We keep being asked for a slant-front bureau: a chest of drawers with a sloping flap that opens into a desk, in the manner of 18th-century Italian pieces. The buyers have a smallish living room and want somewhere for paperwork that can be shut away. I expect about 40 a year, made to order. I'd like the direct cost to stay under €2,800, because above that the price scares people off. It will stand against a wall in heated rooms, with dry winters and damp summers, and nothing may split or jam.

Shut, it can be at most 1350 mm wide, 600 mm deep and 1300 mm high. Keep it under 95 kg empty so that two movers can manage. Open, I want at least 950 x 600 mm of desk, with the flap level with the rest to within a millimetre. People will lean on it, so it has to take 250 N anywhere along the front edge without damage or tipping, even if somebody has left all the drawers open. A lamp and books, say 20 kg, will end up on top. Inside, A5 notebooks should stand upright, and there should be an out-of-sight place for passports, at least 40 mm deep.

Below that, three full-width drawers for linen and files: at least 100 mm clear inside, opening at least 250 mm, 10 kg in each, and no more than 50 N to pull one out. The desk and every drawer must lock, all with the same key. Customers like these pieces plain, so keep the metal on show to a minimum.

---

**What governs the design**

The hard cases are a 250 N lean on the open flap, tipping with the drawers out, and wide wooden surfaces in rooms that go from damp to dry.

**A 675 mm desk from a 500 mm case**

1. *Depth.* The fixed deck is clear for 305 mm in front of the pigeonholes. The fall's writing edge reaches 370 mm in front of the case, so the open desk is 675 mm deep and about 1097 mm wide. Using the full 600 mm allowed would steady the piece. But 100 mm more of sides, deck, top, boards and drawers is about 0.017 m³, or 10 kg at 600 kg/m³, which uses up nearly all the mass allowance. I stay at 500 mm.

2. *Height.* Feet 191, base seat 32, three drawer levels at 182 and a frieze of 102 put the writing surface at 871 mm. The whole piece is 1150 mm high.

**Holding up the fall**

3. *Lopers, not stays.* A stay fixed 200 mm out on the fall must be anchored behind the slope, about 215 mm back and 200 mm up. Its line then passes only 87 mm from the hinge. A lean on one corner pulls it with 250 x 369 / 87 = 1060 N, on a few small screws. Bars that slide out under the fall carry it from below and leave the desk clear.

4. *Loper size.* The pad's front edge is 249 mm from the hinge pin. If one loper takes everything, it carries 250 x 369 / 249 = 370 N, plus about 60 N of the fall's weight. In a 22 x 38 walnut bar, 250 mm out, that gives 430 x 250 / (22 x 38² / 6) = 20 MPa, about a fifth of walnut's bending strength. The bar bends about 4 mm at its tip. At full stroke 212 mm of it stays inside the case.

5. *Level.* The loper needs 0.7 mm of play over its tail. The fall's underside is also 0.7 mm above the bar, and the tip drops another 0.7 x 250 / 212 = 0.8 mm. A 1.5 mm leather pad makes up both. The hinge axis lies 1 mm from the frieze and 1 mm from the fall's edge, so the two edges don't meet and the fall bears on the lopers.

**Wood that is glued all round**

6. *Plywood cores, walnut outside.* A solid walnut side 474 mm deep would move about 5 mm over a 4% change in moisture (0.25% per 1%), and the boards glued across it would split it. Sides, deck, top and fall panel are therefore plywood under 1.5 mm sawn walnut veneer. This also saves wide walnut, which serves the cost aim. Solid walnut is kept for narrower pieces, such as edges, rails, drawer fronts, mouldings and feet.

7. *Fall.* A plywood panel is tongued into four walnut edges and veneered on both faces so that it stays flat. It is 28 mm thick and shuts between the sides with 1.5 mm at each end. A lip along its top closes on the case's top rail, with 2 mm behind it for swelling.

8. *Dust boards.* They are 4 mm plywood between 19 mm runners and kickers. At 9 mm the four boards would add about 6 kg.

**Drawers with no handles**

9. *The key is the pull.* Each drawer has a lock and a steel escutcheon. Turned in the lock, the key's bit catches inside the lock case and draws the drawer. That saves handles and keeps the fronts plain.

10. *Glide tape.* With one small pull, friction matters. PTFE tape lines the corner of runner and side. At full stroke 210 mm of a 1098 mm wide box is still guided, a ratio of 0.19. That is above the tape's friction of about 0.1, so the drawer doesn't wedge even if pulled at one end. Waxed wood at about 0.2 could.

11. *Stroke of 255 mm.* A turn button inside the drawer's back meets a stop behind the rail above. Three loaded drawers of about 16 kg weigh 471 N. Open to 290 mm, with the loads in their front halves, they would let a lean of about 225 N tip the bureau, which is less than the 250 N it must take. Stopping them 35 mm sooner gives back 471 x 35 / 351 = 47 N. Ball slides opening to 450 mm would move them another 195 mm forward. That takes 471 x 195 / 351 = 262 N off the load that tips the bureau.

**Inside the desk**

12. *Pigeonholes.* There are five bays, 232 mm high inside and 163 mm deep. Three have a shelf at mid-height; the other two take A5 upright. The unit stops 1 mm under the top, which comes to rest on it if it sags.

13. *Well.* A lid in the deck slides back under the pigeonholes and opens a mouth of 296 x 128 mm. Below the deck the well is 51 mm deep.

**Making 40 a year**

- Plywood: CNC-routed. Housings for the boards are 10 mm deep in the sides' 28.5 mm cores, and front edges are covered with walnut.
- Veneers: leaves jointed and taped, laser-cut, pressed.
- Solid walnut: planed and routed, most of it varnished. One moulding profile serves front and sides.
- Drawer boxes: pine sides and backs, plywood bottoms. One dovetail cutter shapes tails and sockets, so they share its taper and round corners.
- Runners, kickers and loper guides: beech. Lopers, guides, runners and drawer sides are oiled, not varnished.
- Escutcheons: laser-cut steel, tumbled and blackened. Loper knobs: turned steel.
- Bought: four locks keyed alike with one key, two flap hinges, tape, dowels, screws and escutcheon nails. Two wall straps with their screws and plugs go in the box.

**Order of assembly**

1. Veneer the sides. Build each drawer level as a unit: dust board, rail, runners, kickers and rear bearer, with a drawer stop under the upper two.
2. Build the desk unit: deck, lid, loper guides and well floor. Join the top to its rail.
3. Glue these units between the sides. Fit the frieze from the front and the pigeonholes from the rear.
4. Screw on the back while the glue is wet, so that it squares the case.
5. Glue on the facings, slope edgings and top veneer.
6. Build the base with its feet and screw it under the case.
7. Slide in the lopers. Drive their stop screws through the top drawer's opening, then stick on the tape.
8. Build the fall, lay it open on the lopers and screw its hinges to the frieze.
9. Slide in the drawers with their buttons flat, then turn the buttons upright.

**Check against the brief**

- Size: met, 1200 x 500 x 1150 mm; the key's bow stands 4 mm higher.
- Mass: estimated at 84 kg, to be weighed.
- Desk area: met, 1097 x 675 mm.
- Fall level within 1 mm: met when new, with about 0.4 mm of sag at the edge, to be tested through a dry winter. A loper that shrinks 1% loses 0.38 mm. Its beech guide and the walnut frieze should shrink about as much, which keeps the play and the level nearly as they were. If they didn't, the edge would drop (0.38 + 0.38 x 250 / 212) x 369 / 249 = 1.2 mm more, and the pads would need a height adjustment. A full lean on one corner bends that loper about 4 mm.
- 250 N on the edge, strength: the loper has ample margin; the whole to be tested.
- 250 N, tipping: with the drawers shut it should tip at about 500 N, to be tested. With all three drawers out and evenly loaded the estimate falls to about 357 N. If the 10 kg lies in the front half of each open drawer it is 225 + 47 = 272 N: 9% over the need, on estimated masses, so not shown until the piece is weighed and tested. That margin is thin, and loads lying another 26 mm forward would use it up. So two wall straps come with the bureau and are fitted on delivery, with screws through two holes in the back into the top. The straps aren't in the model yet.
- 20 kg on top: to be tested.
- A5 upright: met in the two bays without a shelf. Hidden place: met, 51 mm.
- Drawers: met on inside height (116 mm at the back) and opening (255 mm). With an even load the pull is estimated at 28 N at full stroke, 20 N on the tape and 8 N under the kickers. With the load in the front half it is about 24 + 18 = 42 N, to be tested with 10 kg.
- Locks: met, one key for all four.
- Little metal on show: met, with no handles; four escutcheons, two loper knobs, the hinge knuckles under the fall's edge and the key remain, and with the desk open also the hinge leaves and the fall's lock plate.
- Splitting and jamming: to be tested through a dry winter and a damp summer. The upright veneer on the drawer fronts and frieze, and the crossbands round the fall, cross the grain of solid walnut, and that is where I would look for cracks. As a 136 mm front moves 1.4 mm, the stress there has to be worked out before release, or the cores become plywood. The pigeonholes' solid floor is glued flat to the plywood deck and must be held along its rear edge only.
- Cost: not costed, so the €2,800 isn't shown; material, hardware and hours have to be priced. Plywood cores, bought locks, one moulding profile and the absence of handles serve it.

Trade-offs I accept, except the first and third:

- At 871 mm the desk is about 130 mm above an ordinary table, so it wants a high chair. Shorter feet would lower it one for one. This stays open until the buyers have been asked which they want.
- The hinge knuckles stand 5 mm above the writing surface, and the well lid lies 1 mm below it.
- Nothing stops a user lowering the fall before drawing the lopers. This is a miss and can't stay, as the fall could drop on someone's legs or on a child: before release it must get a catch that holds it shut until both lopers are fully out. How the lopers release it has to be worked out and tested, and it will add some cost. The model doesn't have this catch yet.
- Without the key there is no pull.

design.py (build123d, millimetres) builds the pieces and their assembly, and ends with product, the parts list, where each made piece names the folder of its shop programs. Its other words: bodies: what moves as one, the first standing still; joins: how the copies of a body hold; joints: a tree, each at 0 in the pose drawn; after: joints that move first; holds_by: the pair that keeps a setting, or hand, or load; stops: copies that meet at the end of a range; followers: pushed along until they touch; order: each copy with the way it comes from, and how far; show: about six seconds of the product at work; comes_out: pulls right out; pushed: stays until it is moved on; carries: the load of its use; yearly: how many are made in a year; spec: the ratings, loads, sizes and flows of such a product; turn: leaves its place by turning. Part 1 of 2:

FILE: design.py
"""Slant-front bureau in walnut: a fall on two lopers, pigeonholes, a well and three drawers."""
import math

from build123d import *


WIDTH, DEPTH, HEIGHT = 1200, 500, 1150
FIT, ROOM, PLAY = 0.2, 0.3, 0.5  # in a glued joint; around hardware that is let in; around a piece that is slid in
RUN, SWELL = 1, 2  # beside a loper or a drawer; over a drawer or the fall, for solid wood to swell into
CORNER, WIDE_CORNER = 3, 6  # routed inside corners; outside edges are eased in sanding and drawn sharp
DOWEL_D, DOWEL_L, DOWEL_BORE = 8, 30, 16  # beech dowels
VENEER = 1.5  # sawn walnut; leaves that are jointed and taped before pressing are drawn as one sheet

# Base
PLINTH = 20  # stands out before and beside the case
MOULD_W, MOULD_H, BAND_H, BAND_STEP, OVOLO = 60, 42, 20, 3, 12
SEAT_H = 32  # floor of the rebate that the case stands in
BASE_RAIL_W, BASE_LAP = 42, 24  # rear rail
FOOT_H, FOOT_T, FOOT_IN = 191, 36, 1
TOE_W, TOE_H, SWEEP_R, CUSP, WING, WING_R = 70, 45, 125, 165, 216, 90
BRACKET_T, BRACKET_TOE, BRACKET_TOP, BRACKET_REBATE, BRACKET_DOWEL = 22, 32, 60, 12, 45  # rear brackets, joints
BRACKET_X = WIDTH / 2 - FOOT_IN - FOOT_T + BRACKET_REBATE
BLOCK_W, BLOCK_H = 35, 70
FOOT_DOWELS = (70, 130)  # from the corner
FOOT_MITRE_DOWELS = [(24, 40), (24, 140)]  # from the outer face, height
BASE_MITRE_DOWELS = [(26, 16), (44, 16)]
BASE_SCREW, BASE_SCREW_IN, BASE_SCREW_X = (4, 60), 12, (-300, 0, 300)

# Case: y runs back from its front, z up from its underside
CASE_Z = FOOT_H + SEAT_H
CASE_X, CASE_D, CASE_H = WIDTH / 2 - PLINTH, 474, HEIGHT - CASE_Z
SIDE_T, LIPPING = 30, 6
INNER_X, CORE_H = CASE_X - SIDE_T, CASE_H - VENEER
HOUSING, FRIEZE_HOUSING, GROOVE = 10, 6, 8  # depths of joints
RAIL_H, RAIL_T, OPENING = 42, 25, 140  # the rails' thickness
LEVELS = [i * (RAIL_H + OPENING) for i in range(4)]  # undersides of the rails and the frieze
DUST_T, BOARD_T, RUNNER_W = 4, 6, 30  # dust boards; back and drawer bottoms; runners
RUNNER_H = (RAIL_H - DUST_T) / 2  # planed to make up the rail's height with the sheet as measured
BACK_Y, BACK_REBATE = CASE_D - BOARD_T, 16
DECK_Z, PANEL_T = 648, 28  # writing surface; deck, top and fall with their veneers
CORE_T, TOP_Z = PANEL_T - VENEER, CASE_H - PANEL_T
TOP_Y, TONGUE_T, TENON_Y, HOUSING_R = 305, 12, 280, 4  # joints of top, top rail and sides
NOSE, NOSE_Z, NOSE_COVE_H, NOSE_COVE_R, NOSE_R = 12, 634, 20, 30, 3
BACK_SCREW, BACK_SCREW_Z, BACK_SCREW_X = (3, 25), (70, 280, 470, 700, 860), (-360, 0, 360)
ANCHOR_SCREW, ANCHOR_X = (4, 40), 450  # through the back into the top, for the straps that tie it to a wall against tipping

# Steel flap hinge 60 x 40 x 1.5 with a fixed pin
HINGE_L, HINGE_W, HINGE_T, KNUCKLE, KNUCKLES, HINGE_PIN = 60, 40, 1.5, 6.5, 3, 3.5
HINGE_HOLE, HINGE_SINK, HINGE_ROW, HINGE_HOLES = 4, 7, 13, (-21, 0, 21)
HINGE_X, HINGE_SCREW, HINGE_CORNER = 372, (3.5, 20), 1.5
HINGE_GAP = 1  # from the pin to the frieze and to the fall, so that the open fall bears on the lopers alone
HINGE_RISE = KNUCKLE / 2 - HINGE_T  # the pin above the writing surface

# Fall: y runs up the slope from the hinge, z out from the writing face
SLOPE, FALL_PROUD, FALL_GAP = 42.5, 9, 1.5
SIN, COS = math.sin(math.radians(SLOPE)), math.cos(math.radians(SLOPE))
FALL_X, FALL_L, LIP_END = INNER_X - FALL_GAP, 369, 386
SLOPE_N = PANEL_T - FALL_PROUD  # the sides' slope, over the writing face
BEAD_W, BEAD_R = 12, 6  # the edge of the veneer is its quirk
FALL_BAND, END_BAND, FIELD_TOP = 47, 42, 347
BAND_X = FALL_X - BEAD_W
FIELD_X = BAND_X - END_BAND
BAND_TOP = (CASE_H - DECK_Z - HINGE_RISE - (PANEL_T + HINGE_RISE) * COS) / SIN  # level with the top
FALL_TONGUE_T, FALL_TONGUE = 8, 10
FALL_GROOVE = FALL_TONGUE + FIT

# Lopers
LOPER_X, LOPER_W, LOPER_H, LOPER_PROUD = 422, 22, 38, 3
LOPER_L, LOPER_STROKE, LOPER_PLAY = 465, 250, 0.7  # play over its tail
LOPER_Z = DECK_Z - PANEL_T - LOPER_PLAY - LOPER_H
PAD_W, PAD_L, PAD_T = 16, 22, 1.5  # leather on the tip: it makes up for the play, so that the open fall lies level
STOP_SCREW, STOP_HEAD, STOP_Y, STOP_OUT = (4.8, 25), (9.1, 4), 420, 5  # pan head, left standing out under the loper
CHEEK, CHEEK_LET_IN, SLOT_W = 10, 6, 12  # guide
CHANNEL = LOPER_W + 2 * RUN
GUIDE_Z = LEVELS[-1] + RUNNER_H + DUST_T
KNOB_D, KNOB_H, KNOB_NECK, KNOB_TAPER = 9, 10.5, 5.5, 25
KNOB_BORE, KNOB_SHANK_D, KNOB_SHANK_L = 4, 3.9, 15  # set in epoxy

# Well and pigeonholes
LID_W, LID_L, LID_T, LID_TRACK, LID_Y, LID_STROKE, LEDGE = 320, 200, 9, 10, 120, 140, 12
FINGER_D, FINGER_DEEP, FINGER_Y = 24, 4, 25
PIGEON_W, PIGEON_T, PIGEON_HOUSING, BAYS = 1099, 9, 4, 5
PIGEON_D, PIGEON_H = BACK_Y - TOP_Y, TOP_Z - DECK_Z - 2 * PLAY
BAY = (PIGEON_W - PIGEON_T) / BAYS
UPRIGHTS = [(i - BAYS / 2) * BAY for i in range(BAYS + 1)]

# Drawers: z runs from the middle of the opening
FRONT_T, FRONT_PROUD, OVERLAP = 22, 7, 3  # rebate behind the lip
FRONT_BEAD_W, FRONT_BEAD_R = 7, 4
FRONT_W, FRONT_H, FRONT_BACK = 2 * (INNER_X + OVERLAP), OPENING + 2 * OVERLAP, FRONT_T - FRONT_PROUD
BOX_X, BOX_Z = INNER_X - RUN, OPENING / 2 - SWELL
TAPE_W, TAPE_T = 25, 0.5  # glide tape under and beside each drawer side: the key is the only pull
BOX_T, BOX_L, BOX_BACK_Y, BOX_BACK_TOP = 14, 465, 430, 65
BOTTOM_Z, BOTTOM_GROOVE = -57, 5
TAIL_PITCH, TAIL_W, TAIL_L, TAIL_T, TAIL_ANGLE = 46, 28, 10, 12, 8  # lapped dovetails
TAILS = (-TAIL_PITCH, 0, TAIL_PITCH)
BUTTON_L, BUTTON_T, BUTTON_Z, BUTTON_SCREW = 90, 8, 37, (4, 20)  # inside the drawer, on its back
BUTTON_TIP, BUTTON_HEEL = 20, 44  # the wide end hangs it upright if its screw slackens
DRAWER_STROKE = 255  # until the turn button meets its stop; further out, loaded drawers would let a lean on the fall tip the bureau
BUTTON_Y = BOX_BACK_Y - BUTTON_T

# Cut locks for a pipe key, let in flush: y along the bolt from the key's axis, z into the wood
FALL_BACKSET, DRAWER_BACKSET, THROW = 40, 65, 8
LOCK_PLATE_W, LOCK_PLATE_DROP, LOCK_W, LOCK_DROP, LOCK_T, LOCK_WALL = 84, 24, 44, 18, 10.5, 1.5
BOLT_W, BOLT_T, BOLT_Z, BOLT_HEEL, BOLT_NOTCH = 20, 4, 5.5, 24, 12
MORTISE_W, MORTISE_T, MORTISE_R = 26, 6, 2  # as deep as the throw
LOCK_SCREW, LOCK_SCREW_X, LOCK_SCREW_TOP, LOCK_SCREW_DROP = (3, 16), 36, 30, 16
KEY_D, KEY_PIN, BIT_W, BIT_R = 6, 3, 3, 14  # pipe and bit
BOW_R, BOW_WIRE, BOW_OUT, COLLAR_D = 10.5, 4.5, 33, 9
KEYHOLE_D, KEYHOLE_W, KEYHOLE_L = 8, 5, 18
LOCK_KEYHOLE_D, WOOD_KEYHOLE_W = 7, 10
KEY_Y = FALL_L - FALL_BACKSET

# Escutcheon
PLATE_W, PLATE_H, PLATE_T, PLATE_DROP = 66, 56, 1.5, 8
SIDE_LOBE, END_LOBE, WAIST_R, POINT_R, POINT_GRID = 12, 10.5, 22, 2.5, (32, 30)
PLATE_PINS, PIN, PIN_HOLE = [(-25, 0), (25, 0), (0, 20), (0, -20)], (2, 10), 2.2

PILOT = {2: 1.6, 3: 2.1, 3.5: 2.5, 4: 2.8, 4.8: 3.4}
BOTH = (-1, 1)


def slope_y(z, n):
    """Where the plane n over the shut fall's writing face reaches the height z."""
    return ((z - DECK_Z - HINGE_RISE) * COS - n - HINGE_RISE) / SIN - HINGE_GAP


def slope_z(y, n):
    return ((y + HINGE_GAP) * SIN + n + HINGE_RISE) / COS + DECK_Z + HINGE_RISE


HINGE_LINE = Location((0, -HINGE_GAP, DECK_Z + HINGE_RISE))
ON_SLOPE = HINGE_LINE * Rot(SLOPE, 0, 0) * Pos(0, 0, HINGE_RISE)


def about(size, middle=0):
    return middle - size / 2, middle + size / 2


def board(x, y, z, r=0, axis=Axis.Z, mode=Mode.ADD):
    """A block between the limits x, y and z, its corners along the axis rounded to r."""
    with BuildPart(mode=Mode.PRIVATE) as block:
        with Locations(tuple(sum(v) / 2 for v in (x, y, z))):
            Box(*[abs(v[1] - v[0]) for v in (x, y, z)])
        if r:
            fillet(block.edges().filter_by(axis), r)
    add(block.part, mode=mode)


def recess(x, y, z, r=0, axis=Axis.Z):
    board(x, y, z, r, axis, Mode.SUBTRACT)


def bore(at, along, d, depth):
    add(Solid.make_cylinder(d / 2, depth, Plane(at, z_dir=along)), mode=Mode.SUBTRACT)


def screw_hole(at, along, d, length):
    """Countersunk clearance hole for a wood screw of diameter d."""
    with Locations(Plane(at, z_dir=-Vector(along))):
        CounterSinkHole((d + 0.5) / 2, d, length, counter_sink_angle=90)


def other_hand(piece):
    return mirror(piece, Plane.YZ)


# Base. Mouldings and feet run along x, with the outer face at y = 0.

def mitre(dowels, x=0, way=1):
    """Cuts the end at x to 45 degrees and bores it for dowels."""
    split(bisect_by=Plane((x, 0, 0), z_dir=(way, -1, 0)))
    for inset, z in dowels:
        bore((x + way * inset, inset, z), (way, -1, 0), DOWEL_D, DOWEL_BORE)


def moulding(length):
    with BuildPart() as strip:
        with BuildSketch(Plane.YZ) as section:
            Polygon((0, 0), (MOULD_W, 0), (MOULD_W, SEAT_H), (PLINTH - PLAY, SEAT_H), (PLINTH - PLAY, MOULD_H),
                    (BAND_STEP, MOULD_H), (BAND_STEP, BAND_H), (0, BAND_H), align=None)
            fillet(section.vertices().sort_by_distance((BAND_STEP, MOULD_H))[0], OVOLO)
        extrude(amount=length)
        for s in FOOT_DOWELS:
            for x in (FOOT_IN + s, length - FOOT_IN - s):
                bore((x, FOOT_IN + FOOT_T / 2, 0), (0, 0, 1), DOWEL_D, DOWEL_BORE)
        mitre(BASE_MITRE_DOWELS)
    return strip.part


def make_front_moulding():
    with BuildPart() as strip:
        add(moulding(WIDTH))
        mitre(BASE_MITRE_DOWELS, WIDTH, -1)
        for x in BASE_SCREW_X:
            screw_hole((WIDTH / 2 + x, PLINTH + BASE_SCREW_IN, 0), (0, 0, 1), BASE_SCREW[0], SEAT_H)
    return strip.part


def make_right_moulding():
    with BuildPart() as strip:
        add(moulding(DEPTH))
        recess((DEPTH - BASE_RAIL_W, DEPTH + MOULD_W), (MOULD_W - BASE_LAP, 2 * MOULD_W), (SEAT_H / 2, SEAT_H), WIDE_CORNER)
        screw_hole((DEPTH / 2, PLINTH + BASE_SCREW_IN, 0), (0, 0, 1), BASE_SCREW[0], SEAT_H)
    return strip.part


def make_left_moulding():
    return other_hand(make_right_moulding())


def make_base_rail():
    between = WIDTH - 2 * MOULD_W
    with BuildPart() as rail:
        board(about(between + 2 * BASE_LAP), (0, BASE_RAIL_W), (SEAT_H / 2, SEAT_H))  # with its laps
        fillet(rail.edges().filter_by(Axis.Z).group_by(Axis.Y)[0], WIDE_CORNER)
        board(about(between), (0, BASE_RAIL_W), (0, SEAT_H / 2))
        for s in BOTH:
            bore((s * (BRACKET_X - BRACKET_DOWEL), BASE_RAIL_W - FOOT_IN - BRACKET_T / 2, 0), (0, 0, 1), DOWEL_D, DOWEL_BORE)
    return rail.part


def foot_sweep():
    """The shaped edge of a foot, from the floor to the tip of its wing."""
    cusp = CUSP, TOE_H + math.sqrt(SWEEP_R**2 - (TOE_W + SWEEP_R - CUSP) ** 2)
    with BuildLine(mode=Mode.PRIVATE) as sweep:
        Line((TOE_W, 0), (TOE_W, TOE_H))
        RadiusArc((TOE_W, TOE_H), cusp, SWEEP_R)
        RadiusArc(cusp, (WING, FOOT_H), -WING_R)
    return sweep.wire()


def foot_board():
    with BuildPart() as foot:
        with BuildSketch(Plane.XZ):
            with BuildLine():
                add(foot_sweep())
                Polyline((WING, FOOT_H), (0, FOOT_H), (0, 0), (TOE_W, 0))
            make_face()
        extrude(amount=FOOT_T, dir=(0, 1, 0))
        for s in FOOT_DOWELS:
            bore((s, FOOT_T / 2, FOOT_H), (0, 0, -1), DOWEL_D, DOWEL_BORE)
    return foot.part


def make_left_foot():
    with BuildPart() as foot:
        add(foot_board())
        mitre(FOOT_MITRE_DOWELS)
    return foot.part


def make_right_foot():
    return other_hand(make_left_foot())


def make_left_rear_foot():
    with BuildPart() as foot:
        add(foot_board())
        recess((0, BRACKET_T), (FOOT_T - BRACKET_REBATE, FOOT_T), (0, FOOT_H))
    return foot.part


def make_right_rear_foot():
    return other_hand(make_left_rear_foot())


def make_rear_bracket():
    with BuildPart() as bracket:
        with BuildSketch(Plane.XZ):
            Polygon((0, 0), (BRACKET_TOE, 0), (BRACKET_TOP, FOOT_H), (0, FOOT_H), align=None)
        extrude(amount=BRACKET_T / 2, both=True)
        bore((BRACKET_DOWEL, 0, FOOT_H), (0, 0, -1), DOWEL_D, DOWEL_BORE)
    return bracket.part


def make_glue_block():
    with BuildPart() as block:
        board(about(BLOCK_W), about(BLOCK_W), (-BLOCK_H, 0))
    return block.part


# Case

def side_board(thickness):
    n = SLOPE_N - LIPPING
    knee = LIPPING, slope_z(LIPPING, n)
    with BuildPart(mode=Mode.PRIVATE) as side:
        with BuildSketch(Plane.YZ) as outline:
            Polygon((LIPPING, 0), (CASE_D, 0), (CASE_D, CORE_H), (slope_y(CORE_H, n), CORE_H), knee, align=None)
            fillet(outline.vertices().sort_by_distance(knee)[0], 2 * WIDE_CORNER)
        extrude(amount=thickness)
    return side.part


def make_right_side():
    y = 0, CASE_D
    with BuildPart() as side:
        add(side_board(SIDE_T - VENEER))
        for z in LEVELS[:-1]:  # each takes a rail, a dust board and two runners
            recess((0, HOUSING), y, (z, z + RAIL_H + FIT))
        recess((0, HOUSING), y, (LEVELS[-1], GUIDE_Z + FIT))  # floor of the well
        recess((0, HOUSING), y, (DECK_Z - PANEL_T, DECK_Z + FIT))
        recess((0, VENEER), y, (DECK_Z, TOP_Z))  # for the lining
        recess((0, HOUSING), (TENON_Y - HOUSING_R, DEPTH), (TOP_Z, TOP_Z + TONGUE_T + FIT), HOUSING_R, Axis.X)  # stopped behind the top rail's bevel
        recess((0, FRIEZE_HOUSING), (0, RAIL_T), (LEVELS[-1], DECK_Z))
        recess((0, BACK_REBATE), (BACK_Y, CASE_D + BACK_REBATE), (-BACK_REBATE, TOP_Z + BACK_REBATE + WIDE_CORNER), WIDE_CORNER, Axis.X)
        bore((SIDE_T - BASE_SCREW_IN, DEPTH / 2 - PLINTH, 0), (0, 0, 1), PILOT[BASE_SCREW[0]], BASE_SCREW[1] - SEAT_H + 1)
        for z in BACK_SCREW_Z:
            bore((BACK_REBATE / 2, BACK_Y, z), (0, -1, 0), PILOT[BACK_SCREW[0]], BACK_SCREW[1] - BOARD_T + 1)
    return side.part


def make_left_side():
    return other_hand(make_right_side())


def make_side_veneer():
    """The grain stands upright."""
    return side_board(VENEER)


def make_side_lining():
    """The veneer inside the desk."""
    with BuildPart() as lining:
        add(side_board(VENEER))
        board((0, VENEER), (0, BACK_Y), (DECK_Z + FIT, TOP_Z), mode=Mode.INTERSECT)
    return lining.part


def make_slope_edging():
    n = SLOPE_N - LIPPING
    tip, knee, cove = (-NOSE, slope_z(-NOSE, SLOPE_N)), (LIPPING, slope_z(LIPPING, n)), (-NOSE, NOSE_Z + NOSE_COVE_H)
    with BuildPart() as edging:
        with BuildSketch(Plane(ON_SLOPE.inverse() * Plane.YZ.location)) as outline:  # the grain follows the slope
            with BuildLine():
                Polyline((0, NOSE_Z), (LIPPING, NOSE_Z), knee, (slope_y(CORE_H, n), CORE_H), (slope_y(CORE_H, SLOPE_N), CORE_H), tip, cove)
                RadiusArc(cove, (0, NOSE_Z), NOSE_COVE_R)
            make_face()
            for corner, r in (knee, 2 * WIDE_CORNER), (tip, NOSE_R), (cove, NOSE_R):
                fillet(outline.vertices().sort_by_distance(corner)[0], r)
        extrude(amount=SIDE_T / 2, both=True)
    return edging.part


def make_facing():
    with BuildPart() as facing:
        board(about(SIDE_T), (0, LIPPING), (0, LEVELS[-1]))
    return facing.part


def bolt_mortise():
    """In the underside of a rail, for the lock of the drawer below."""
    recess(about(MORTISE_W), about(MORTISE_T, FRONT_BACK - BOLT_Z), (0, THROW), MORTISE_R)


def board_groove():
    recess(about(WIDTH), (RAIL_T - GROOVE, RAIL_T), about(DUST_T + FIT, RAIL_H / 2))


def rail():
    with BuildPart() as bar:
        board(about(2 * (INNER_X + HOUSING)), (0, RAIL_T), (0, RAIL_H))
        for s in BOTH:  # notches for the facings
            recess((s * INNER_X, s * CASE_X), (0, LIPPING), (0, RAIL_H))
        board_groove()
    return bar.part


def make_drawer_rail():
    with BuildPart() as bar:
        add(rail())
        bolt_mortise()
    return bar.part


def make_bottom_rail():
    with BuildPart() as bar:
        add(rail())
        for x in BASE_SCREW_X:
            bore((x, BASE_SCREW_IN, 0), (0, 0, 1), PILOT[BASE_SCREW[0]], BASE_SCREW[1] - SEAT_H + 1)
    return bar.part


def hinge_seats(y, z, down):
    """Recesses and pilot holes for two leaves, with the pin over y, in the face at z."""
    for s in BOTH:
        recess(about(HINGE_L + 2 * ROOM, s * HINGE_X), about(HINGE_W + 2 * ROOM, y), (z, z + down * HINGE_T), HINGE_CORNER)
        for x in HINGE_HOLES:
            bore((s * HINGE_X + x, y + HINGE_ROW, z), (0, 0, down), PILOT[HINGE_SCREW[0]], HINGE_SCREW[1] + 1)


def frieze_board(y):
    height, loper = DECK_Z - LEVELS[-1], LOPER_Z - LEVELS[-1]
    board(about(2 * CASE_X), y, (0, height))
    for s in BOTH:
        recess((s * INNER_X, s * CASE_X), y, (NOSE_Z - LEVELS[-1], height))  # under the nose
        recess(about(CHANNEL, s * LOPER_X), y, (loper, loper + LOPER_H + PAD_T + PLAY), CORNER, Axis.Y)
    hinge_seats(-HINGE_GAP, height, -1)


def make_frieze():
    with BuildPart() as frieze:
        frieze_board((VENEER, RAIL_T))
        for s in BOTH:  # laps the side
            recess((s * (INNER_X + FRIEZE_HOUSING), s * CASE_X), (LIPPING, RAIL_T), (0, DECK_Z - LEVELS[-1]))
        board_groove()
        bolt_mortise()
    return frieze.part


def make_frieze_veneer():
    """Upright leaves, matched about the middle."""
    with BuildPart() as veneer:
        frieze_board((0, VENEER))
    return veneer.part


def make_dust_board():
    with BuildPart() as panel:
        board(about(2 * (INNER_X + HOUSING)), (RAIL_T - GROOVE, BACK_Y), (0, DUST_T))
    return panel.part


def stop_slot(x, z):
    recess(about(SLOT_W, x), about(LOPER_STROKE + STOP_HEAD[0], STOP_Y - LOPER_STROKE / 2), z, CORNER)


def make_well_floor():
    """Through its slots the lopers' stop screws are undone from the top drawer's opening."""
    with BuildPart() as panel:
        add(make_dust_board())
        for s in BOTH:
            stop_slot(s * LOPER_X, (0, DUST_T))
    return panel.part


def make_runner():
    with BuildPart() as runner:
        board(about(RUNNER_W), (RAIL_T, BACK_Y), (0, RUNNER_H))
    return runner.part


def make_rear_bearer():
    """Carries the rear edge of a dust board, and is screwed to the back."""
    with BuildPart() as bearer:
        board(about(2 * (INNER_X + HOUSING - RUNNER_W - PLAY)), (BACK_Y - RUNNER_W, BACK_Y), (0, RUNNER_H))
        for x in BACK_SCREW_X:
            bore((x, BACK_Y, RUNNER_H / 2), (0, -1, 0), PILOT[BACK_SCREW[0]], BACK_SCREW[1] - BOARD_T + 1)
    return bearer.part

def make_drawer_stop():
    with BuildPart() as stop:
        board(about(RUNNER_W), (RAIL_T, BUTTON_Y - DRAWER_STROKE), (0, RUNNER_H))
    return stop.part


def deck_board(z):
    board(about(2 * (INNER_X + HOUSING)), (RAIL_T, BACK_Y), z)
    recess(about(LID_W + 2 * PLAY), (LID_Y, LID_Y + LID_L + LID_STROKE), (-LID_TRACK, 0), WIDE_CORNER)

def make_deck():
    with BuildPart() as deck:
        deck_board((-PANEL_T, -VENEER))
        recess(about(LID_W - 2 * LEDGE), (LID_Y + LEDGE, LID_Y + LID_STROKE), (-PANEL_T, 0), WIDE_CORNER)  # mouth of the well, left bare
        for x in (s * LOPER_X + t * (CHANNEL + CHEEK) / 2 for s in BOTH for t in BOTH):  # for the guides' cheeks
            recess(about(CHEEK + FIT, x), (RAIL_T, BACK_Y), (-PANEL_T, CHEEK_LET_IN - PANEL_T))
    return deck.part


def make_deck_veneer():
    with BuildPart() as veneer:
        deck_board((-VENEER, 0))
    return veneer.part


def make_well_lid():
    """Quarter-sawn, so that it stays flat."""
    with BuildPart() as lid:
        board(about(LID_W), (0, LID_L), (-LID_T, 0), WIDE_CORNER)
        with Locations((0, FINGER_Y, 0)):
            Hole(FINGER_D / 2, FINGER_DEEP)
    return lid.part


def make_top():
    depth = CASE_D - TOP_Y
    with BuildPart() as top:
        board(about(2 * INNER_X), (0, depth), (0, CORE_T))
        board(about(2 * (INNER_X + HOUSING)), (-HOUSING, depth), (0, TONGUE_T))
        recess(about(WIDTH), (depth - BOARD_T, depth), (0, BACK_REBATE))  # for the back
        for x in BACK_SCREW_X:
            bore((x, depth - BOARD_T, BACK_REBATE / 2), (0, -1, 0), PILOT[BACK_SCREW[0]], BACK_SCREW[1] - BOARD_T + 1)
        for s in BOTH:
            bore((s * ANCHOR_X, depth - BOARD_T, BACK_REBATE / 2), (0, -1, 0), PILOT[ANCHOR_SCREW[0]], ANCHOR_SCREW[1] - BOARD_T)
    return top.part


def make_top_veneer():
    """Covers the top, its rail and the upper edges of the sides."""
    with BuildPart() as veneer:
        board(about(2 * CASE_X), (slope_y(CASE_H, SLOPE_N), CASE_D), (CORE_H, CASE_H))
    return veneer.part


TOP_RAIL_ON_SLOPE = Pos(0, -TOP_Y, -TOP_Z) * ON_SLOPE


def top_rail_section():
    """The fall's lip lies on the upper bevel, and its bolt enters the lower one."""
    _, y, z = (TOP_RAIL_ON_SLOPE * Pos(0, FALL_L + SWELL, SLOPE_N)).position
    return [(y + z * SIN / COS, 0), (0, 0), (0, CORE_T), (slope_y(CORE_H, SLOPE_N) - TOP_Y, CORE_T), (y, z)]


def make_top_rail():
    with BuildPart() as bar:
        with BuildSketch(Plane.YZ):
            Polygon(*top_rail_section(), align=None)
        extrude(amount=INNER_X, both=True)
        board(about(2 * (INNER_X + HOUSING)), (TENON_Y - TOP_Y, 0), (0, TONGUE_T))  # tenons
        recess(about(WIDTH), (-HOUSING, 0), (0, TONGUE_T))
        with Locations(TOP_RAIL_ON_SLOPE):
            recess(about(MORTISE_W), (FALL_L, FALL_L + SWELL + THROW), about(MORTISE_T, BOLT_Z), MORTISE_R, Axis.Y)
    return bar.part


BACK_SCREWS = [(s * (INNER_X + BACK_REBATE / 2), z) for s in BOTH for z in BACK_SCREW_Z] + [(x, TOP_Z + BACK_REBATE / 2) for x in BACK_SCREW_X]
BACK_SCREWS += [(x, z + RUNNER_H / 2) for z in LEVELS for x in BACK_SCREW_X]


def make_back():
    with BuildPart() as back:
        board(about(2 * (INNER_X + BACK_REBATE - PLAY)), (0, BOARD_T), (0, TOP_Z + BACK_REBATE - 2 * PLAY))
        for x, z in BACK_SCREWS:
            screw_hole((x, BOARD_T, z), (0, -1, 0), BACK_SCREW[0], BOARD_T)
        for s in BOTH:
            bore((s * ANCHOR_X, BOARD_T, TOP_Z + BACK_REBATE / 2), (0, -1, 0), ANCHOR_SCREW[0] + PLAY, BOARD_T)
    return back.part


# Lopers

def make_loper():
    with BuildPart() as loper:
        board(about(LOPER_W), (-LOPER_PROUD, LOPER_L - LOPER_PROUD), (0, LOPER_H), CORNER, Axis.Y)  # round corners
        bore((0, -LOPER_PROUD, LOPER_H / 2), (0, 1, 0), KNOB_BORE, KNOB_SHANK_L + 1)
        bore((0, STOP_Y, 0), (0, 0, 1), PILOT[STOP_SCREW[0]], STOP_SCREW[1] - STOP_OUT + 1)
    return loper.part


def make_loper_pad():
    with BuildPart() as pad:
        board(about(PAD_W), about(PAD_L), (0, PAD_T), CORNER)
    return pad.part


def make_loper_guide():
    top = LOPER_H + LOPER_PLAY + CHEEK_LET_IN
    with BuildPart() as guide:
        board(about(CHANNEL + 2 * CHEEK), (RAIL_T, BACK_Y), (GUIDE_Z - LOPER_Z, top))
        recess(about(CHANNEL), (RAIL_T, BACK_Y), (0, top))
        stop_slot(0, (GUIDE_Z - LOPER_Z, 0))
    return guide.part


def knob_waist():
    """Radius and height where the ball runs into its tapered neck, and the height of the neck."""
    r, a = KNOB_D / 2, math.radians(KNOB_TAPER)
    x, z = r * math.cos(a), KNOB_H - r - r * math.sin(a)
    return x, z, z - (x - KNOB_NECK / 2) / math.tan(a)


def make_knob():
    x, z, neck = knob_waist()
    with BuildPart() as knob:
        with BuildSketch(Plane.XZ):
            with BuildLine():
                Polyline((0, KNOB_H), (0, -KNOB_SHANK_L), (KNOB_SHANK_D / 2, -KNOB_SHANK_L), (KNOB_SHANK_D / 2, 0),
                         (KNOB_NECK / 2, 0), (KNOB_NECK / 2, neck), (x, z))
                RadiusArc((x, z), (0, KNOB_H), -KNOB_D / 2)
            make_face()
        revolve(axis=Axis.Z)
    return knob.part


# Pigeonholes

def make_pigeonhole_board():
    with BuildPart() as panel:
        board(about(PIGEON_W), about(PIGEON_D), (0, PIGEON_T))
        for x in UPRIGHTS:
            recess(about(PIGEON_T + FIT, x), about(PIGEON_D), (PIGEON_T - PIGEON_HOUSING, PIGEON_T))
    return panel.part


def make_pigeonhole_upright():
    with BuildPart() as panel:
        board(about(PIGEON_T), about(PIGEON_D), about(PIGEON_H - 2 * (PIGEON_T - PIGEON_HOUSING)))
        recess((PIGEON_T / 2 - PIGEON_HOUSING, PIGEON_T / 2), about(PIGEON_D), about(PIGEON_T + FIT))
    return panel.part


def make_pigeonhole_shelf():
    with BuildPart() as panel:
        Box(BAY - PIGEON_T + 2 * PIGEON_HOUSING, PIGEON_D, PIGEON_T)
    return panel.part


# Locks

def lock_screws(backset):
    return [(s * LOCK_SCREW_X, y) for s in BOTH for y in (backset - LOCK_SCREW_TOP, -LOCK_SCREW_DROP)]


def lock_seat(backset, thickness):
    """What is cut out of a front for its lock, the key and the escutcheon's pins."""
    with BuildPart(mode=Mode.PRIVATE) as seat:
        board(about(LOCK_PLATE_W + 2 * ROOM), (-LOCK_PLATE_DROP - ROOM, backset + CORNER), (0, LOCK_WALL), CORNER)
        board(about(LOCK_W + 2 * PLAY), (-LOCK_DROP - PLAY, backset + CORNER), (0, LOCK_T + PLAY), CORNER)
        board(about(WOOD_KEYHOLE_W), (-KEYHOLE_L, WOOD_KEYHOLE_W / 2), (0, thickness), CORNER)
        with Locations(*lock_screws(backset)):
            Cylinder(PILOT[LOCK_SCREW[0]] / 2, LOCK_SCREW[1] + 1, align=(Align.CENTER, Align.CENTER, Align.MIN))
        with Locations(*[(x, y - PLATE_DROP, thickness) for x, y in PLATE_PINS]):
            Cylinder(PILOT[PIN[0]] / 2, PIN[1] - PLATE_T + PLAY, align=(Align.CENTER, Align.CENTER, Align.MAX))
            Cylinder(PIN_HOLE / 2, VENEER, align=(Align.CENTER, Align.CENTER, Align.MAX))
    return seat.part


def keyhole(d):
    with BuildSketch(mode=Mode.PRIVATE) as hole:
        Circle(d / 2)
        Rectangle(KEYHOLE_W, KEYHOLE_L, align=(Align.CENTER, Align.MAX))
    return hole.sketch


def make_lock_case(backset):
    way = about(BOLT_T + FIT, BOLT_Z)
    with BuildPart() as case:
        board(about(LOCK_PLATE_W), (-LOCK_PLATE_DROP, backset), (0, LOCK_WALL), CORNER)
        board(about(LOCK_W), (-LOCK_DROP, backset), (0, LOCK_T), CORNER)
        recess(about(LOCK_W - 2 * LOCK_WALL), (LOCK_WALL - LOCK_DROP, backset - LOCK_WALL), way)
        recess(about(BOLT_W + FIT), (0, backset), way)
        extrude(Pos(0, 0, way[0]) * keyhole(LOCK_KEYHOLE_D), LOCK_T, mode=Mode.SUBTRACT)
        Cylinder(KEY_PIN / 2, LOCK_T, align=(Align.CENTER, Align.CENTER, Align.MIN))
        for x, y in lock_screws(backset):
            screw_hole((x, y, 0), (0, 0, 1), LOCK_SCREW[0], LOCK_WALL)
    return case.part


def make_lock_bolt(backset):
    """Drawn shot; the key's bit works in the notch of its tail."""
    x, z = LOCK_W / 2 - LOCK_WALL - FIT / 2, about(BOLT_T, BOLT_Z)
    with BuildPart() as bolt:
        board(about(BOLT_W), (BOLT_HEEL, backset + THROW), z)
        board((-x, x), (BOLT_HEEL, backset - LOCK_WALL), z)
        board((BOLT_W / 2, x), (LOCK_WALL - LOCK_DROP + THROW, BOLT_HEEL), z)
        recess((0, BIT_R + 1), about(BOLT_NOTCH, THROW / 2), z)
    return bolt.part


def make_key():
    low, bow = BOLT_Z - BOLT_T / 2, PANEL_T + BOW_OUT
    with BuildPart() as key:
        with Locations((0, 0, low)):
            Cylinder(KEY_D / 2, bow - BOW_R - low, align=(Align.CENTER, Align.CENTER, Align.MIN))
        board(about(BIT_W), (-BIT_R, 0), about(BOLT_T, BOLT_Z))
        bore((0, 0, low), (0, 0, 1), KEY_PIN + FIT, LOCK_T)
        with Locations((0, 0, bow - BOW_R - BOW_WIRE)):
            Sphere(COLLAR_D / 2)
        with Locations((0, 0, bow)):
            Torus(BOW_R, BOW_WIRE / 2, rotation=(0, 90, 0))
    return key.part


def make_escutcheon():
    with BuildPart() as plate:
        with BuildSketch():
            Circle(WAIST_R)
            with GridLocations(*POINT_GRID, 2, 2):  # small points between the lobes
                Circle(POINT_R)
            with GridLocations(PLATE_W - 2 * SIDE_LOBE, 0, 2, 1):
                Circle(SIDE_LOBE)
            with GridLocations(0, PLATE_H - 2 * END_LOBE, 1, 2):
                Circle(END_LOBE)
            add(Pos(0, PLATE_DROP) * keyhole(KEYHOLE_D), mode=Mode.SUBTRACT)
            with Locations(*PLATE_PINS):
                Circle(PIN_HOLE / 2, mode=Mode.SUBTRACT)
        extrude(amount=PLATE_T)
    return plate.part


# Fall: one flat board, veneered on both faces. Under the veneer, walnut edges take the hinges, the lip and the beads

FALL_CORE, FALL_FACE = (VENEER, CORE_T), (CORE_T, PANEL_T)


def fall_lock_seat():
    add(Pos(0, KEY_Y) * lock_seat(FALL_BACKSET, PANEL_T), mode=Mode.SUBTRACT)


def fall_plate(z, *corners):
    with BuildPart(mode=Mode.PRIVATE) as plate:
        with BuildSketch(Plane.XY.offset(z[0])):
            Polygon(*corners, align=None)
        extrude(amount=z[1] - z[0], dir=(0, 0, 1))
    return plate.part


def make_fall_panel():
    with BuildPart() as panel:
        board(about(2 * FIELD_X), (FALL_BAND, FIELD_TOP), FALL_CORE)
        board(about(2 * (FIELD_X + FALL_TONGUE)), (FALL_BAND - FALL_TONGUE, FIELD_TOP + FALL_TONGUE), about(FALL_TONGUE_T, PANEL_T / 2))
        fall_lock_seat()
    return panel.part


def make_fall_field():
    """Leaves that run up the slope, matched about the middle."""
    with BuildPart() as veneer:
        board(about(2 * FIELD_X), (FALL_BAND, FIELD_TOP), FALL_FACE)
        fall_lock_seat()
    return veneer.part


def make_top_crossband():
    """The grain of each band runs across it."""
    return fall_plate(FALL_FACE, (-FIELD_X, FIELD_TOP), (FIELD_X, FIELD_TOP), (BAND_X, BAND_TOP), (-BAND_X, BAND_TOP))


def make_bottom_crossband():
    return fall_plate(FALL_FACE, (-BAND_X, HINGE_GAP), (BAND_X, HINGE_GAP), (FIELD_X, FALL_BAND), (-FIELD_X, FALL_BAND))


def make_end_crossband():
    return fall_plate(about(VENEER), (BAND_X, HINGE_GAP), (BAND_X, BAND_TOP), (FIELD_X, FIELD_TOP), (FIELD_X, FALL_BAND))


def make_fall_lining():
    """The writing face. It balances the field, and the hinges and the lock lie flush in it."""
    with BuildPart() as veneer:
        board(about(2 * FALL_X), (HINGE_GAP, FALL_L), (0, VENEER))
        hinge_seats(0, 0, 1)
        fall_lock_seat()
    return veneer.part


def fall_edge(*corners, groove_x=(-FALL_X, FALL_X), groove_y=(0, LIP_END)):
    """Grooved for the panel, with the lip and its level edge at the top."""
    with BuildPart() as member:
        add(fall_plate(FALL_CORE, *corners))
        recess(groove_x, groove_y, about(FALL_TONGUE_T + FIT, PANEL_T / 2))
        recess(about(WIDTH), (FALL_L, LIP_END), (0, SLOPE_N))
        split(bisect_by=Plane(ON_SLOPE.inverse() * Pos(0, 0, CASE_H)), keep=Keep.BOTTOM)
    return member.part


def make_fall_top_rail():
    with BuildPart() as member:
        add(fall_edge((-FIELD_X, FIELD_TOP), (FIELD_X, FIELD_TOP), (BAND_X, LIP_END), (-BAND_X, LIP_END), groove_y=(FIELD_TOP, FIELD_TOP + FALL_GROOVE)))
        fall_lock_seat()
    return member.part


def make_fall_bottom_rail():
    with BuildPart() as member:
        add(fall_edge((-BAND_X, HINGE_GAP), (BAND_X, HINGE_GAP), (FIELD_X, FALL_BAND), (-FIELD_X, FALL_BAND), groove_y=(FALL_BAND - FALL_GROOVE, FALL_BAND)))
        hinge_seats(0, 0, 1)
    return member.part


def make_right_fall_cleat():
    with BuildPart() as member:
        add(fall_edge((BAND_X, HINGE_GAP), (FALL_X, HINGE_GAP), (FALL_X, LIP_END), (BAND_X, LIP_END), (FIELD_X, FIELD_TOP), (FIELD_X, FALL_BAND),
                      groove_x=(FIELD_X, FIELD_X + FALL_GROOVE)))
        with BuildSketch(Plane.XZ) as bead:
            Polygon((FIELD_X, 0), (FALL_X, 0), (FALL_X, CORE_T), (FIELD_X, CORE_T), align=None)
            fillet(bead.vertices().sort_by_distance((FALL_X, CORE_T))[0], BEAD_R)
        extrude(amount=LIP_END, dir=(0, 1, 0), mode=Mode.INTERSECT)
    return member.part


def make_left_fall_cleat():
    return other_hand(make_right_fall_cleat())


# Drawers

DRAWER_LOCK = Location((0, FRONT_BACK, BOX_Z - DRAWER_BACKSET), (90, 0, 0))
BOTTOM_SLOT = about(BOARD_T + FIT, BOTTOM_Z + BOARD_T / 2)


def dovetails(places, gap, mode):
    """Tails, and sockets that are wider by the gap, have the round back and the taper of one cutter."""
    with BuildPart(mode=Mode.PRIVATE) as tails:
        with BuildSketch(Plane.ZX.offset(FRONT_BACK - TAIL_L)):
            with Locations(*[(z, x) for z in TAILS for x in places]):
                RectangleRounded(TAIL_W + gap, 2 * TAIL_T + gap, WIDE_CORNER)
        extrude(amount=TAIL_L, taper=TAIL_ANGLE)
    add(tails.part, mode=mode)


def make_drawer_front():
    with BuildPart() as front:
        board(about(FRONT_W), (VENEER - FRONT_PROUD, 0), about(FRONT_H))  # the lip
        fillet(front.edges().group_by(Axis.Y)[0], FRONT_BEAD_R)
        board(about(2 * BOX_X), (0, FRONT_BACK), about(2 * BOX_Z))
        dovetails((-BOX_X, BOX_X), FIT, Mode.SUBTRACT)
        recess(about(FRONT_W), (FRONT_BACK - BOTTOM_GROOVE, FRONT_BACK), BOTTOM_SLOT)
        add(DRAWER_LOCK * lock_seat(DRAWER_BACKSET, FRONT_T), mode=Mode.SUBTRACT)
    return front.part


def make_drawer_veneer():
    """Upright leaves, matched about the keyhole; its edge is the quirk of the bead."""
    with BuildPart() as veneer:
        board(about(FRONT_W - 2 * FRONT_BEAD_W), (-FRONT_PROUD, VENEER - FRONT_PROUD), about(FRONT_H - 2 * FRONT_BEAD_W))
        add(DRAWER_LOCK * lock_seat(DRAWER_BACKSET, FRONT_T), mode=Mode.SUBTRACT)
    return veneer.part


def make_right_drawer_side():
    with BuildPart() as side:
        board((0, BOX_T), (FRONT_BACK, BOX_L), (TAPE_T - OPENING / 2, BOX_Z))
        dovetails([BOX_T], 0, Mode.ADD)
        recess((BOX_T, 2 * BOX_T), (0, BOX_L), about(OPENING))
        recess((0, BOX_T / 2), about(BOX_T + FIT, BOX_BACK_Y + BOX_T / 2), about(OPENING))
        recess((0, BOTTOM_GROOVE), (0, BOX_L), BOTTOM_SLOT)
    return side.part


def make_left_drawer_side():
    return other_hand(make_right_drawer_side())


def make_drawer_back():
    with BuildPart() as back:
        board(about(2 * BOX_X - BOX_T), (0, BOX_T), (-BOX_Z, BOX_BACK_TOP))
        recess(about(WIDTH), (0, BOTTOM_GROOVE), BOTTOM_SLOT)
        bore((0, 0, BUTTON_Z), (0, 1, 0), PILOT[BUTTON_SCREW[0]], BUTTON_SCREW[1] - BUTTON_T)
    return back.part


def make_drawer_bottom():
    with BuildPart() as panel:
        board(about(2 * (BOX_X - BOX_T + BOTTOM_GROOVE - FIT)), (FRONT_BACK - BOTTOM_GROOVE, BOX_BACK_Y + BOTTOM_GROOVE), (0, BOARD_T))
    return panel.part


def make_turn_button():
    y = BUTTON_L / 2
    with BuildPart() as button:
        with BuildSketch() as outline:
            Polygon((-BUTTON_HEEL / 2, -y), (BUTTON_HEEL / 2, -y), (BUTTON_TIP / 2, y), (-BUTTON_TIP / 2, y), align=None)
            fillet(outline.vertices(), WIDE_CORNER)
        extrude(amount=-BUTTON_T)
        screw_hole((0, 0, 0), (0, 0, -1), BUTTON_SCREW[0], BUTTON_T)
    return button.part


# Bought hardware

def make_hinge_leaf(first):
    """Runs along y from the pin, which lies on x; first is its first knuckle. The pin is fast in the outer ones."""
    pitch, back = HINGE_L / KNUCKLES, -KNUCKLE / 2
    with BuildPart() as leaf:
        board(about(HINGE_L), (KNUCKLE / 2 + FIT, HINGE_W / 2), (back, back + HINGE_T), HINGE_T / 2)
        for k in range(first, KNUCKLES, 2):
            x = (k + 0.5) * pitch - HINGE_L / 2
            board(about(pitch - FIT, x), (0, KNUCKLE), (back, back + HINGE_T))
            with Locations((x, 0, 0)):
                Cylinder(KNUCKLE / 2, pitch - FIT, rotation=(0, 90, 0))
        Cylinder((HINGE_PIN + 0.06 * first) / 2, HINGE_L, rotation=(0, 90, 0), mode=Mode.SUBTRACT if first else Mode.ADD)
        with Locations(*[(x, HINGE_ROW, back + HINGE_T) for x in HINGE_HOLES]):
            CounterSinkHole(HINGE_HOLE / 2, HINGE_SINK / 2, counter_sink_angle=90)
    return leaf.part


def turned(*profile):
    with BuildPart() as part:
        with BuildSketch(Plane.XZ):
            Polygon(*profile, align=None)
        revolve(axis=Axis.Z)
    return part.part


def make_screw(d, length):
    return turned((0, 0), (0, -length), (0.1, -length), (d / 2, 1.2 * d - length), (d / 2, -d / 2), (d, 0))

def make_stop_screw():
    (d, length), (head, high) = STOP_SCREW, STOP_HEAD
    return turned((0, high), (0, -length), (0.1 * d, -length), (d / 2, 0.8 * d - length), (d / 2, 0), (head / 2, 0), (head / 2, 0.6 * high), (head / 3, high))


def make_glide_tape():
    """Creased along its middle into the corner between runner and side."""
    y = about(BACK_Y - 2 * RUN)
    with BuildPart() as tape:
        board((0, TAPE_W / 2), y, (0, TAPE_T))
        board((0, TAPE_T), y, (0, TAPE_W / 2))
    return tape.part

def make_pin():
    d, length = PIN
    with BuildPart() as pin:
        add(turned((0, 0.75 * d), (0, -length), (d / 2, 1.5 * d - length), (d / 2, 0), (d, 0), (d, 0.75 * d)))
        fillet(pin.edges().group_by(Axis.Z)[-1], 0.7 * d)
    return pin.part


def make_dowel():
    with BuildPart() as dowel:
        Cylinder(DOWEL_D / 2, DOWEL_L)
        chamfer(dowel.edges().filter_by(GeomType.CIRCLE), 1)
    return dowel.part


# Places of the copies
FLIP = Rot(180, 0, 0)
CASE = Pos(0, 0, CASE_Z)
FALL = CASE * ON_SLOPE
FOOT_X, FOOT_FRONT, FOOT_REAR = WIDTH / 2 - FOOT_IN, FOOT_IN - PLINTH, DEPTH - PLINTH - FOOT_IN
LEFT_FEET = [Pos(-FOOT_X, FOOT_FRONT), Pos(FOOT_X, FOOT_FRONT) * Rot(0, 0, 90), Pos(-FOOT_X, FOOT_REAR) * Rot(0, 0, -90)]
RIGHT_FEET = [Pos(-FOOT_X, FOOT_FRONT) * Rot(0, 0, -90), Pos(FOOT_X, FOOT_FRONT), Pos(FOOT_X, FOOT_REAR) * Rot(0, 0, 90)]
LEFT_MITRE, RIGHT_MITRE = Pos(-WIDTH / 2, -PLINTH, FOOT_H), Pos(WIDTH / 2, -PLINTH, FOOT_H) * Rot(0, 0, 90)
DOWELS = [at * Pos(way * s, FOOT_T / 2, FOOT_H) for pair in zip(LEFT_FEET, RIGHT_FEET) for at, way in zip(pair, (1, -1)) for s in FOOT_DOWELS]
DOWELS += [at * Plane((inset, inset, z), z_dir=(1, -1, 0)).location
           for places, rows in ((LEFT_FEET[:2], FOOT_MITRE_DOWELS), ((LEFT_MITRE, RIGHT_MITRE), BASE_MITRE_DOWELS)) for at in places for inset, z in rows]
BRACKETS = [Pos(s * BRACKET_X, FOOT_REAR - BRACKET_T / 2) * Rot(0, 0, 90 + 90 * s) for s in BOTH]
DOWELS += [at * Pos(BRACKET_DOWEL, 0, FOOT_H) for at in BRACKETS]
BASE_SCREWS = [(x, BASE_SCREW_IN) for x in BASE_SCREW_X] + [(s * (CASE_X - BASE_SCREW_IN), DEPTH / 2 - PLINTH) for s in BOTH]
RUNNER_X = INNER_X + HOUSING - RUNNER_W / 2
LOPERS = [CASE * Pos(s * LOPER_X, 0, LOPER_Z) for s in BOTH]
PIGEONHOLES = CASE * Pos(0, TOP_Y + PIGEON_D / 2, DECK_Z + PIGEON_H / 2)
FIXED_LEAVES = [CASE * HINGE_LINE * Pos(s * HINGE_X, 0) for s in BOTH]
MOVING_LEAVES = [at * Rot(SLOPE, 0, 0) * Rot(0, 180, 0) for at in FIXED_LEAVES]
HINGE_HEAD = HINGE_SCREW[0] - HINGE_SINK / 2 - HINGE_RISE  # height of a seated screw's head over the pin
DRAWERS = [CASE * Pos(0, 0, z + RAIL_H + OPENING / 2) for z in LEVELS[:-1]]
BUTTONS = [at * Location((0, BUTTON_Y, BUTTON_Z), (90, 0, 0)) for at in DRAWERS]
FALL_LOCK = FALL * Pos(0, KEY_Y)
LOCKS = [(at * DRAWER_LOCK, DRAWER_BACKSET, FRONT_T) for at in DRAWERS] + [(FALL_LOCK, FALL_BACKSET, PANEL_T)]
ESCUTCHEONS = [at * Pos(0, -PLATE_DROP, t) for at, _, t in LOCKS]

if __name__ == "__main__":
    dowel, runner, pin, tape = make_dowel(), make_runner(), make_pin(), make_glide_tape()
    base_screw, back_screw, hinge_screw, lock_screw = (make_screw(*size) for size in (BASE_SCREW, BACK_SCREW, HINGE_SCREW, LOCK_SCREW))
    assembly = Compound(children=[
        LEFT_MITRE * make_front_moulding(),  # Front moulding-1
        LEFT_MITRE * Rot(0, 0, -90) * make_left_moulding(),  # Left moulding-1
        RIGHT_MITRE * make_right_moulding(),  # Right moulding-1
        Pos(0, DEPTH - PLINTH - BASE_RAIL_W, FOOT_H) * make_base_rail(),  # Base rail-1
        *[at * make_left_foot() for at in LEFT_FEET[:2]],  # Left foot
        *[at * make_right_foot() for at in RIGHT_FEET[:2]],  # Right foot
        LEFT_FEET[2] * make_left_rear_foot(),  # Left rear foot-1
        RIGHT_FEET[2] * make_right_rear_foot(),  # Right rear foot-1
        *[at * make_rear_bracket() for at in BRACKETS],  # Rear bracket
        *[Pos(s * (FOOT_X - FOOT_T - BLOCK_W / 2), y, FOOT_H) * make_glue_block()
          for y in (FOOT_FRONT + FOOT_T + BLOCK_W / 2, FOOT_REAR - BRACKET_T - BLOCK_W / 2) for s in BOTH],  # Glue block
        *[at * dowel for at in DOWELS],  # Dowel
        *[Pos(x, y, FOOT_H) * FLIP * base_screw for x, y in BASE_SCREWS],  # Base screw
        CASE * Pos(-INNER_X, 0) * make_left_side(),  # Left side-1
        CASE * Pos(INNER_X, 0) * make_right_side(),  # Right side-1
        *[CASE * Pos(x, 0) * make_side_veneer() for x in (-CASE_X, CASE_X - VENEER)],  # Side veneer
        *[CASE * Pos(x, 0) * make_side_lining() for x in (-INNER_X - VENEER, INNER_X)],  # Side lining
        *[FALL * Pos(s * (CASE_X - SIDE_T / 2), 0) * make_slope_edging() for s in BOTH],  # Slope edging
        *[CASE * Pos(s * (CASE_X - SIDE_T / 2), 0) * make_facing() for s in BOTH],  # Facing
        CASE * make_bottom_rail(),  # Bottom rail-1
        *[CASE * Pos(0, 0, z) * make_drawer_rail() for z in LEVELS[1:-1]],  # Drawer rail
        CASE * Pos(0, 0, LEVELS[-1]) * make_frieze(),  # Frieze-1
        CASE * Pos(0, 0, LEVELS[-1]) * make_frieze_veneer(),  # Frieze veneer-1
        *[CASE * Pos(0, 0, z + RUNNER_H) * make_dust_board() for z in LEVELS[:-1]],  # Dust board
        CASE * Pos(0, 0, LEVELS[-1] + RUNNER_H) * make_well_floor(),  # Well floor-1
        *[CASE * Pos(s * RUNNER_X, 0, z + RAIL_H - RUNNER_H) * runner for z in LEVELS[:-1] for s in BOTH],  # Runner
        *[CASE * Pos(s * RUNNER_X, 0, z) * runner for z in LEVELS for s in BOTH],  # Kicker
        *[CASE * Pos(0, 0, z) * make_rear_bearer() for z in LEVELS],  # Rear bearer
        *[CASE * Pos(0, 0, z) * make_drawer_stop() for z in LEVELS[1:]],  # Drawer stop
        *[at * Pos(s * INNER_X, BACK_Y / 2, -OPENING / 2) * Rot(0, 0, 90 + 90 * s) * tape for at in DRAWERS for s in BOTH],  # Glide tape
        CASE * Pos(0, 0, DECK_Z) * make_deck(),  # Deck-1
        CASE * Pos(0, 0, DECK_Z) * make_deck_veneer(),  # Deck veneer-1
        CASE * Pos(0, LID_Y, DECK_Z - LID_TRACK + LID_T) * make_well_lid(),  # Well lid-1
        CASE * Pos(0, TOP_Y, TOP_Z) * make_top(),  # Top-1
        CASE * Pos(0, TOP_Y, TOP_Z) * make_top_rail(),  # Top rail-1
        CASE * make_top_veneer(),  # Top veneer-1
        CASE * Pos(0, BACK_Y) * make_back(),  # Back-1
        *[CASE * Location((x, CASE_D, z), (-90, 0, 0)) * back_screw for x, z in BACK_SCREWS],  # Back screw
        *[at * make_loper_guide() for at in LOPERS],  # Loper guide
        *[at * make_loper() for at in LOPERS],  # Loper
        *[at * Pos(0, PAD_L / 2, LOPER_H) * make_loper_pad() for at in LOPERS],  # Loper pad
        *[at * Pos(0, STOP_Y, -STOP_OUT) * FLIP * make_stop_screw() for at in LOPERS],  # Stop screw
        *[at * Location((0, -LOPER_PROUD, LOPER_H / 2), (90, 0, 0)) * make_knob() for at in LOPERS],  # Knob
        *[PIGEONHOLES * Rot(a, 0, 0) * Pos(0, 0, -PIGEON_H / 2) * make_pigeonhole_board() for a in (0, 180)],  # Pigeonhole board
        *[PIGEONHOLES * Pos(x, 0) * Rot(0, 0, 180 * i) * make_pigeonhole_upright() for i, x in enumerate(UPRIGHTS)],  # Pigeonhole upright
        *[PIGEONHOLES * Pos(x + BAY / 2, 0) * make_pigeonhole_shelf() for x in UPRIGHTS[::2]],  # Pigeonhole shelf
        FALL * make_fall_panel(),  # Fall panel-1
        FALL * make_fall_top_rail(),  # Fall top rail-1
        FALL * make_fall_bottom_rail(),  # Fall bottom rail-1
        FALL * make_left_fall_cleat(),  # Left fall cleat-1
        FALL * make_right_fall_cleat(),  # Right fall cleat-1
        FALL * make_fall_field(),  # Fall field-1
        FALL * make_top_crossband(),  # Top crossband-1
        FALL * make_bottom_crossband(),  # Bottom crossband-1
        *[FALL * Pos(0, 0, PANEL_T - VENEER / 2) * Rot(0, a, 0) * make_end_crossband() for a in (180, 0)],  # End crossband
        FALL * make_fall_lining(),  # Fall lining-1
        *[at * make_hinge_leaf(0) for at in FIXED_LEAVES],  # Fixed leaf
        *[at * make_hinge_leaf(1) for at in MOVING_LEAVES],  # Moving leaf
        *[at * Pos(x, HINGE_ROW, HINGE_HEAD) * hinge_screw for at in FIXED_LEAVES + MOVING_LEAVES for x in HINGE_HOLES],  # Hinge screw
        *[at * make_drawer_front() for at in DRAWERS],  # Drawer front
        *[at * make_drawer_veneer() for at in DRAWERS],  # Drawer veneer
        *[at * Pos(BOX_T - BOX_X, 0) * make_left_drawer_side() for at in DRAWERS],  # Left drawer side
        *[at * Pos(BOX_X - BOX_T, 0) * make_right_drawer_side() for at in DRAWERS],  # Right drawer side
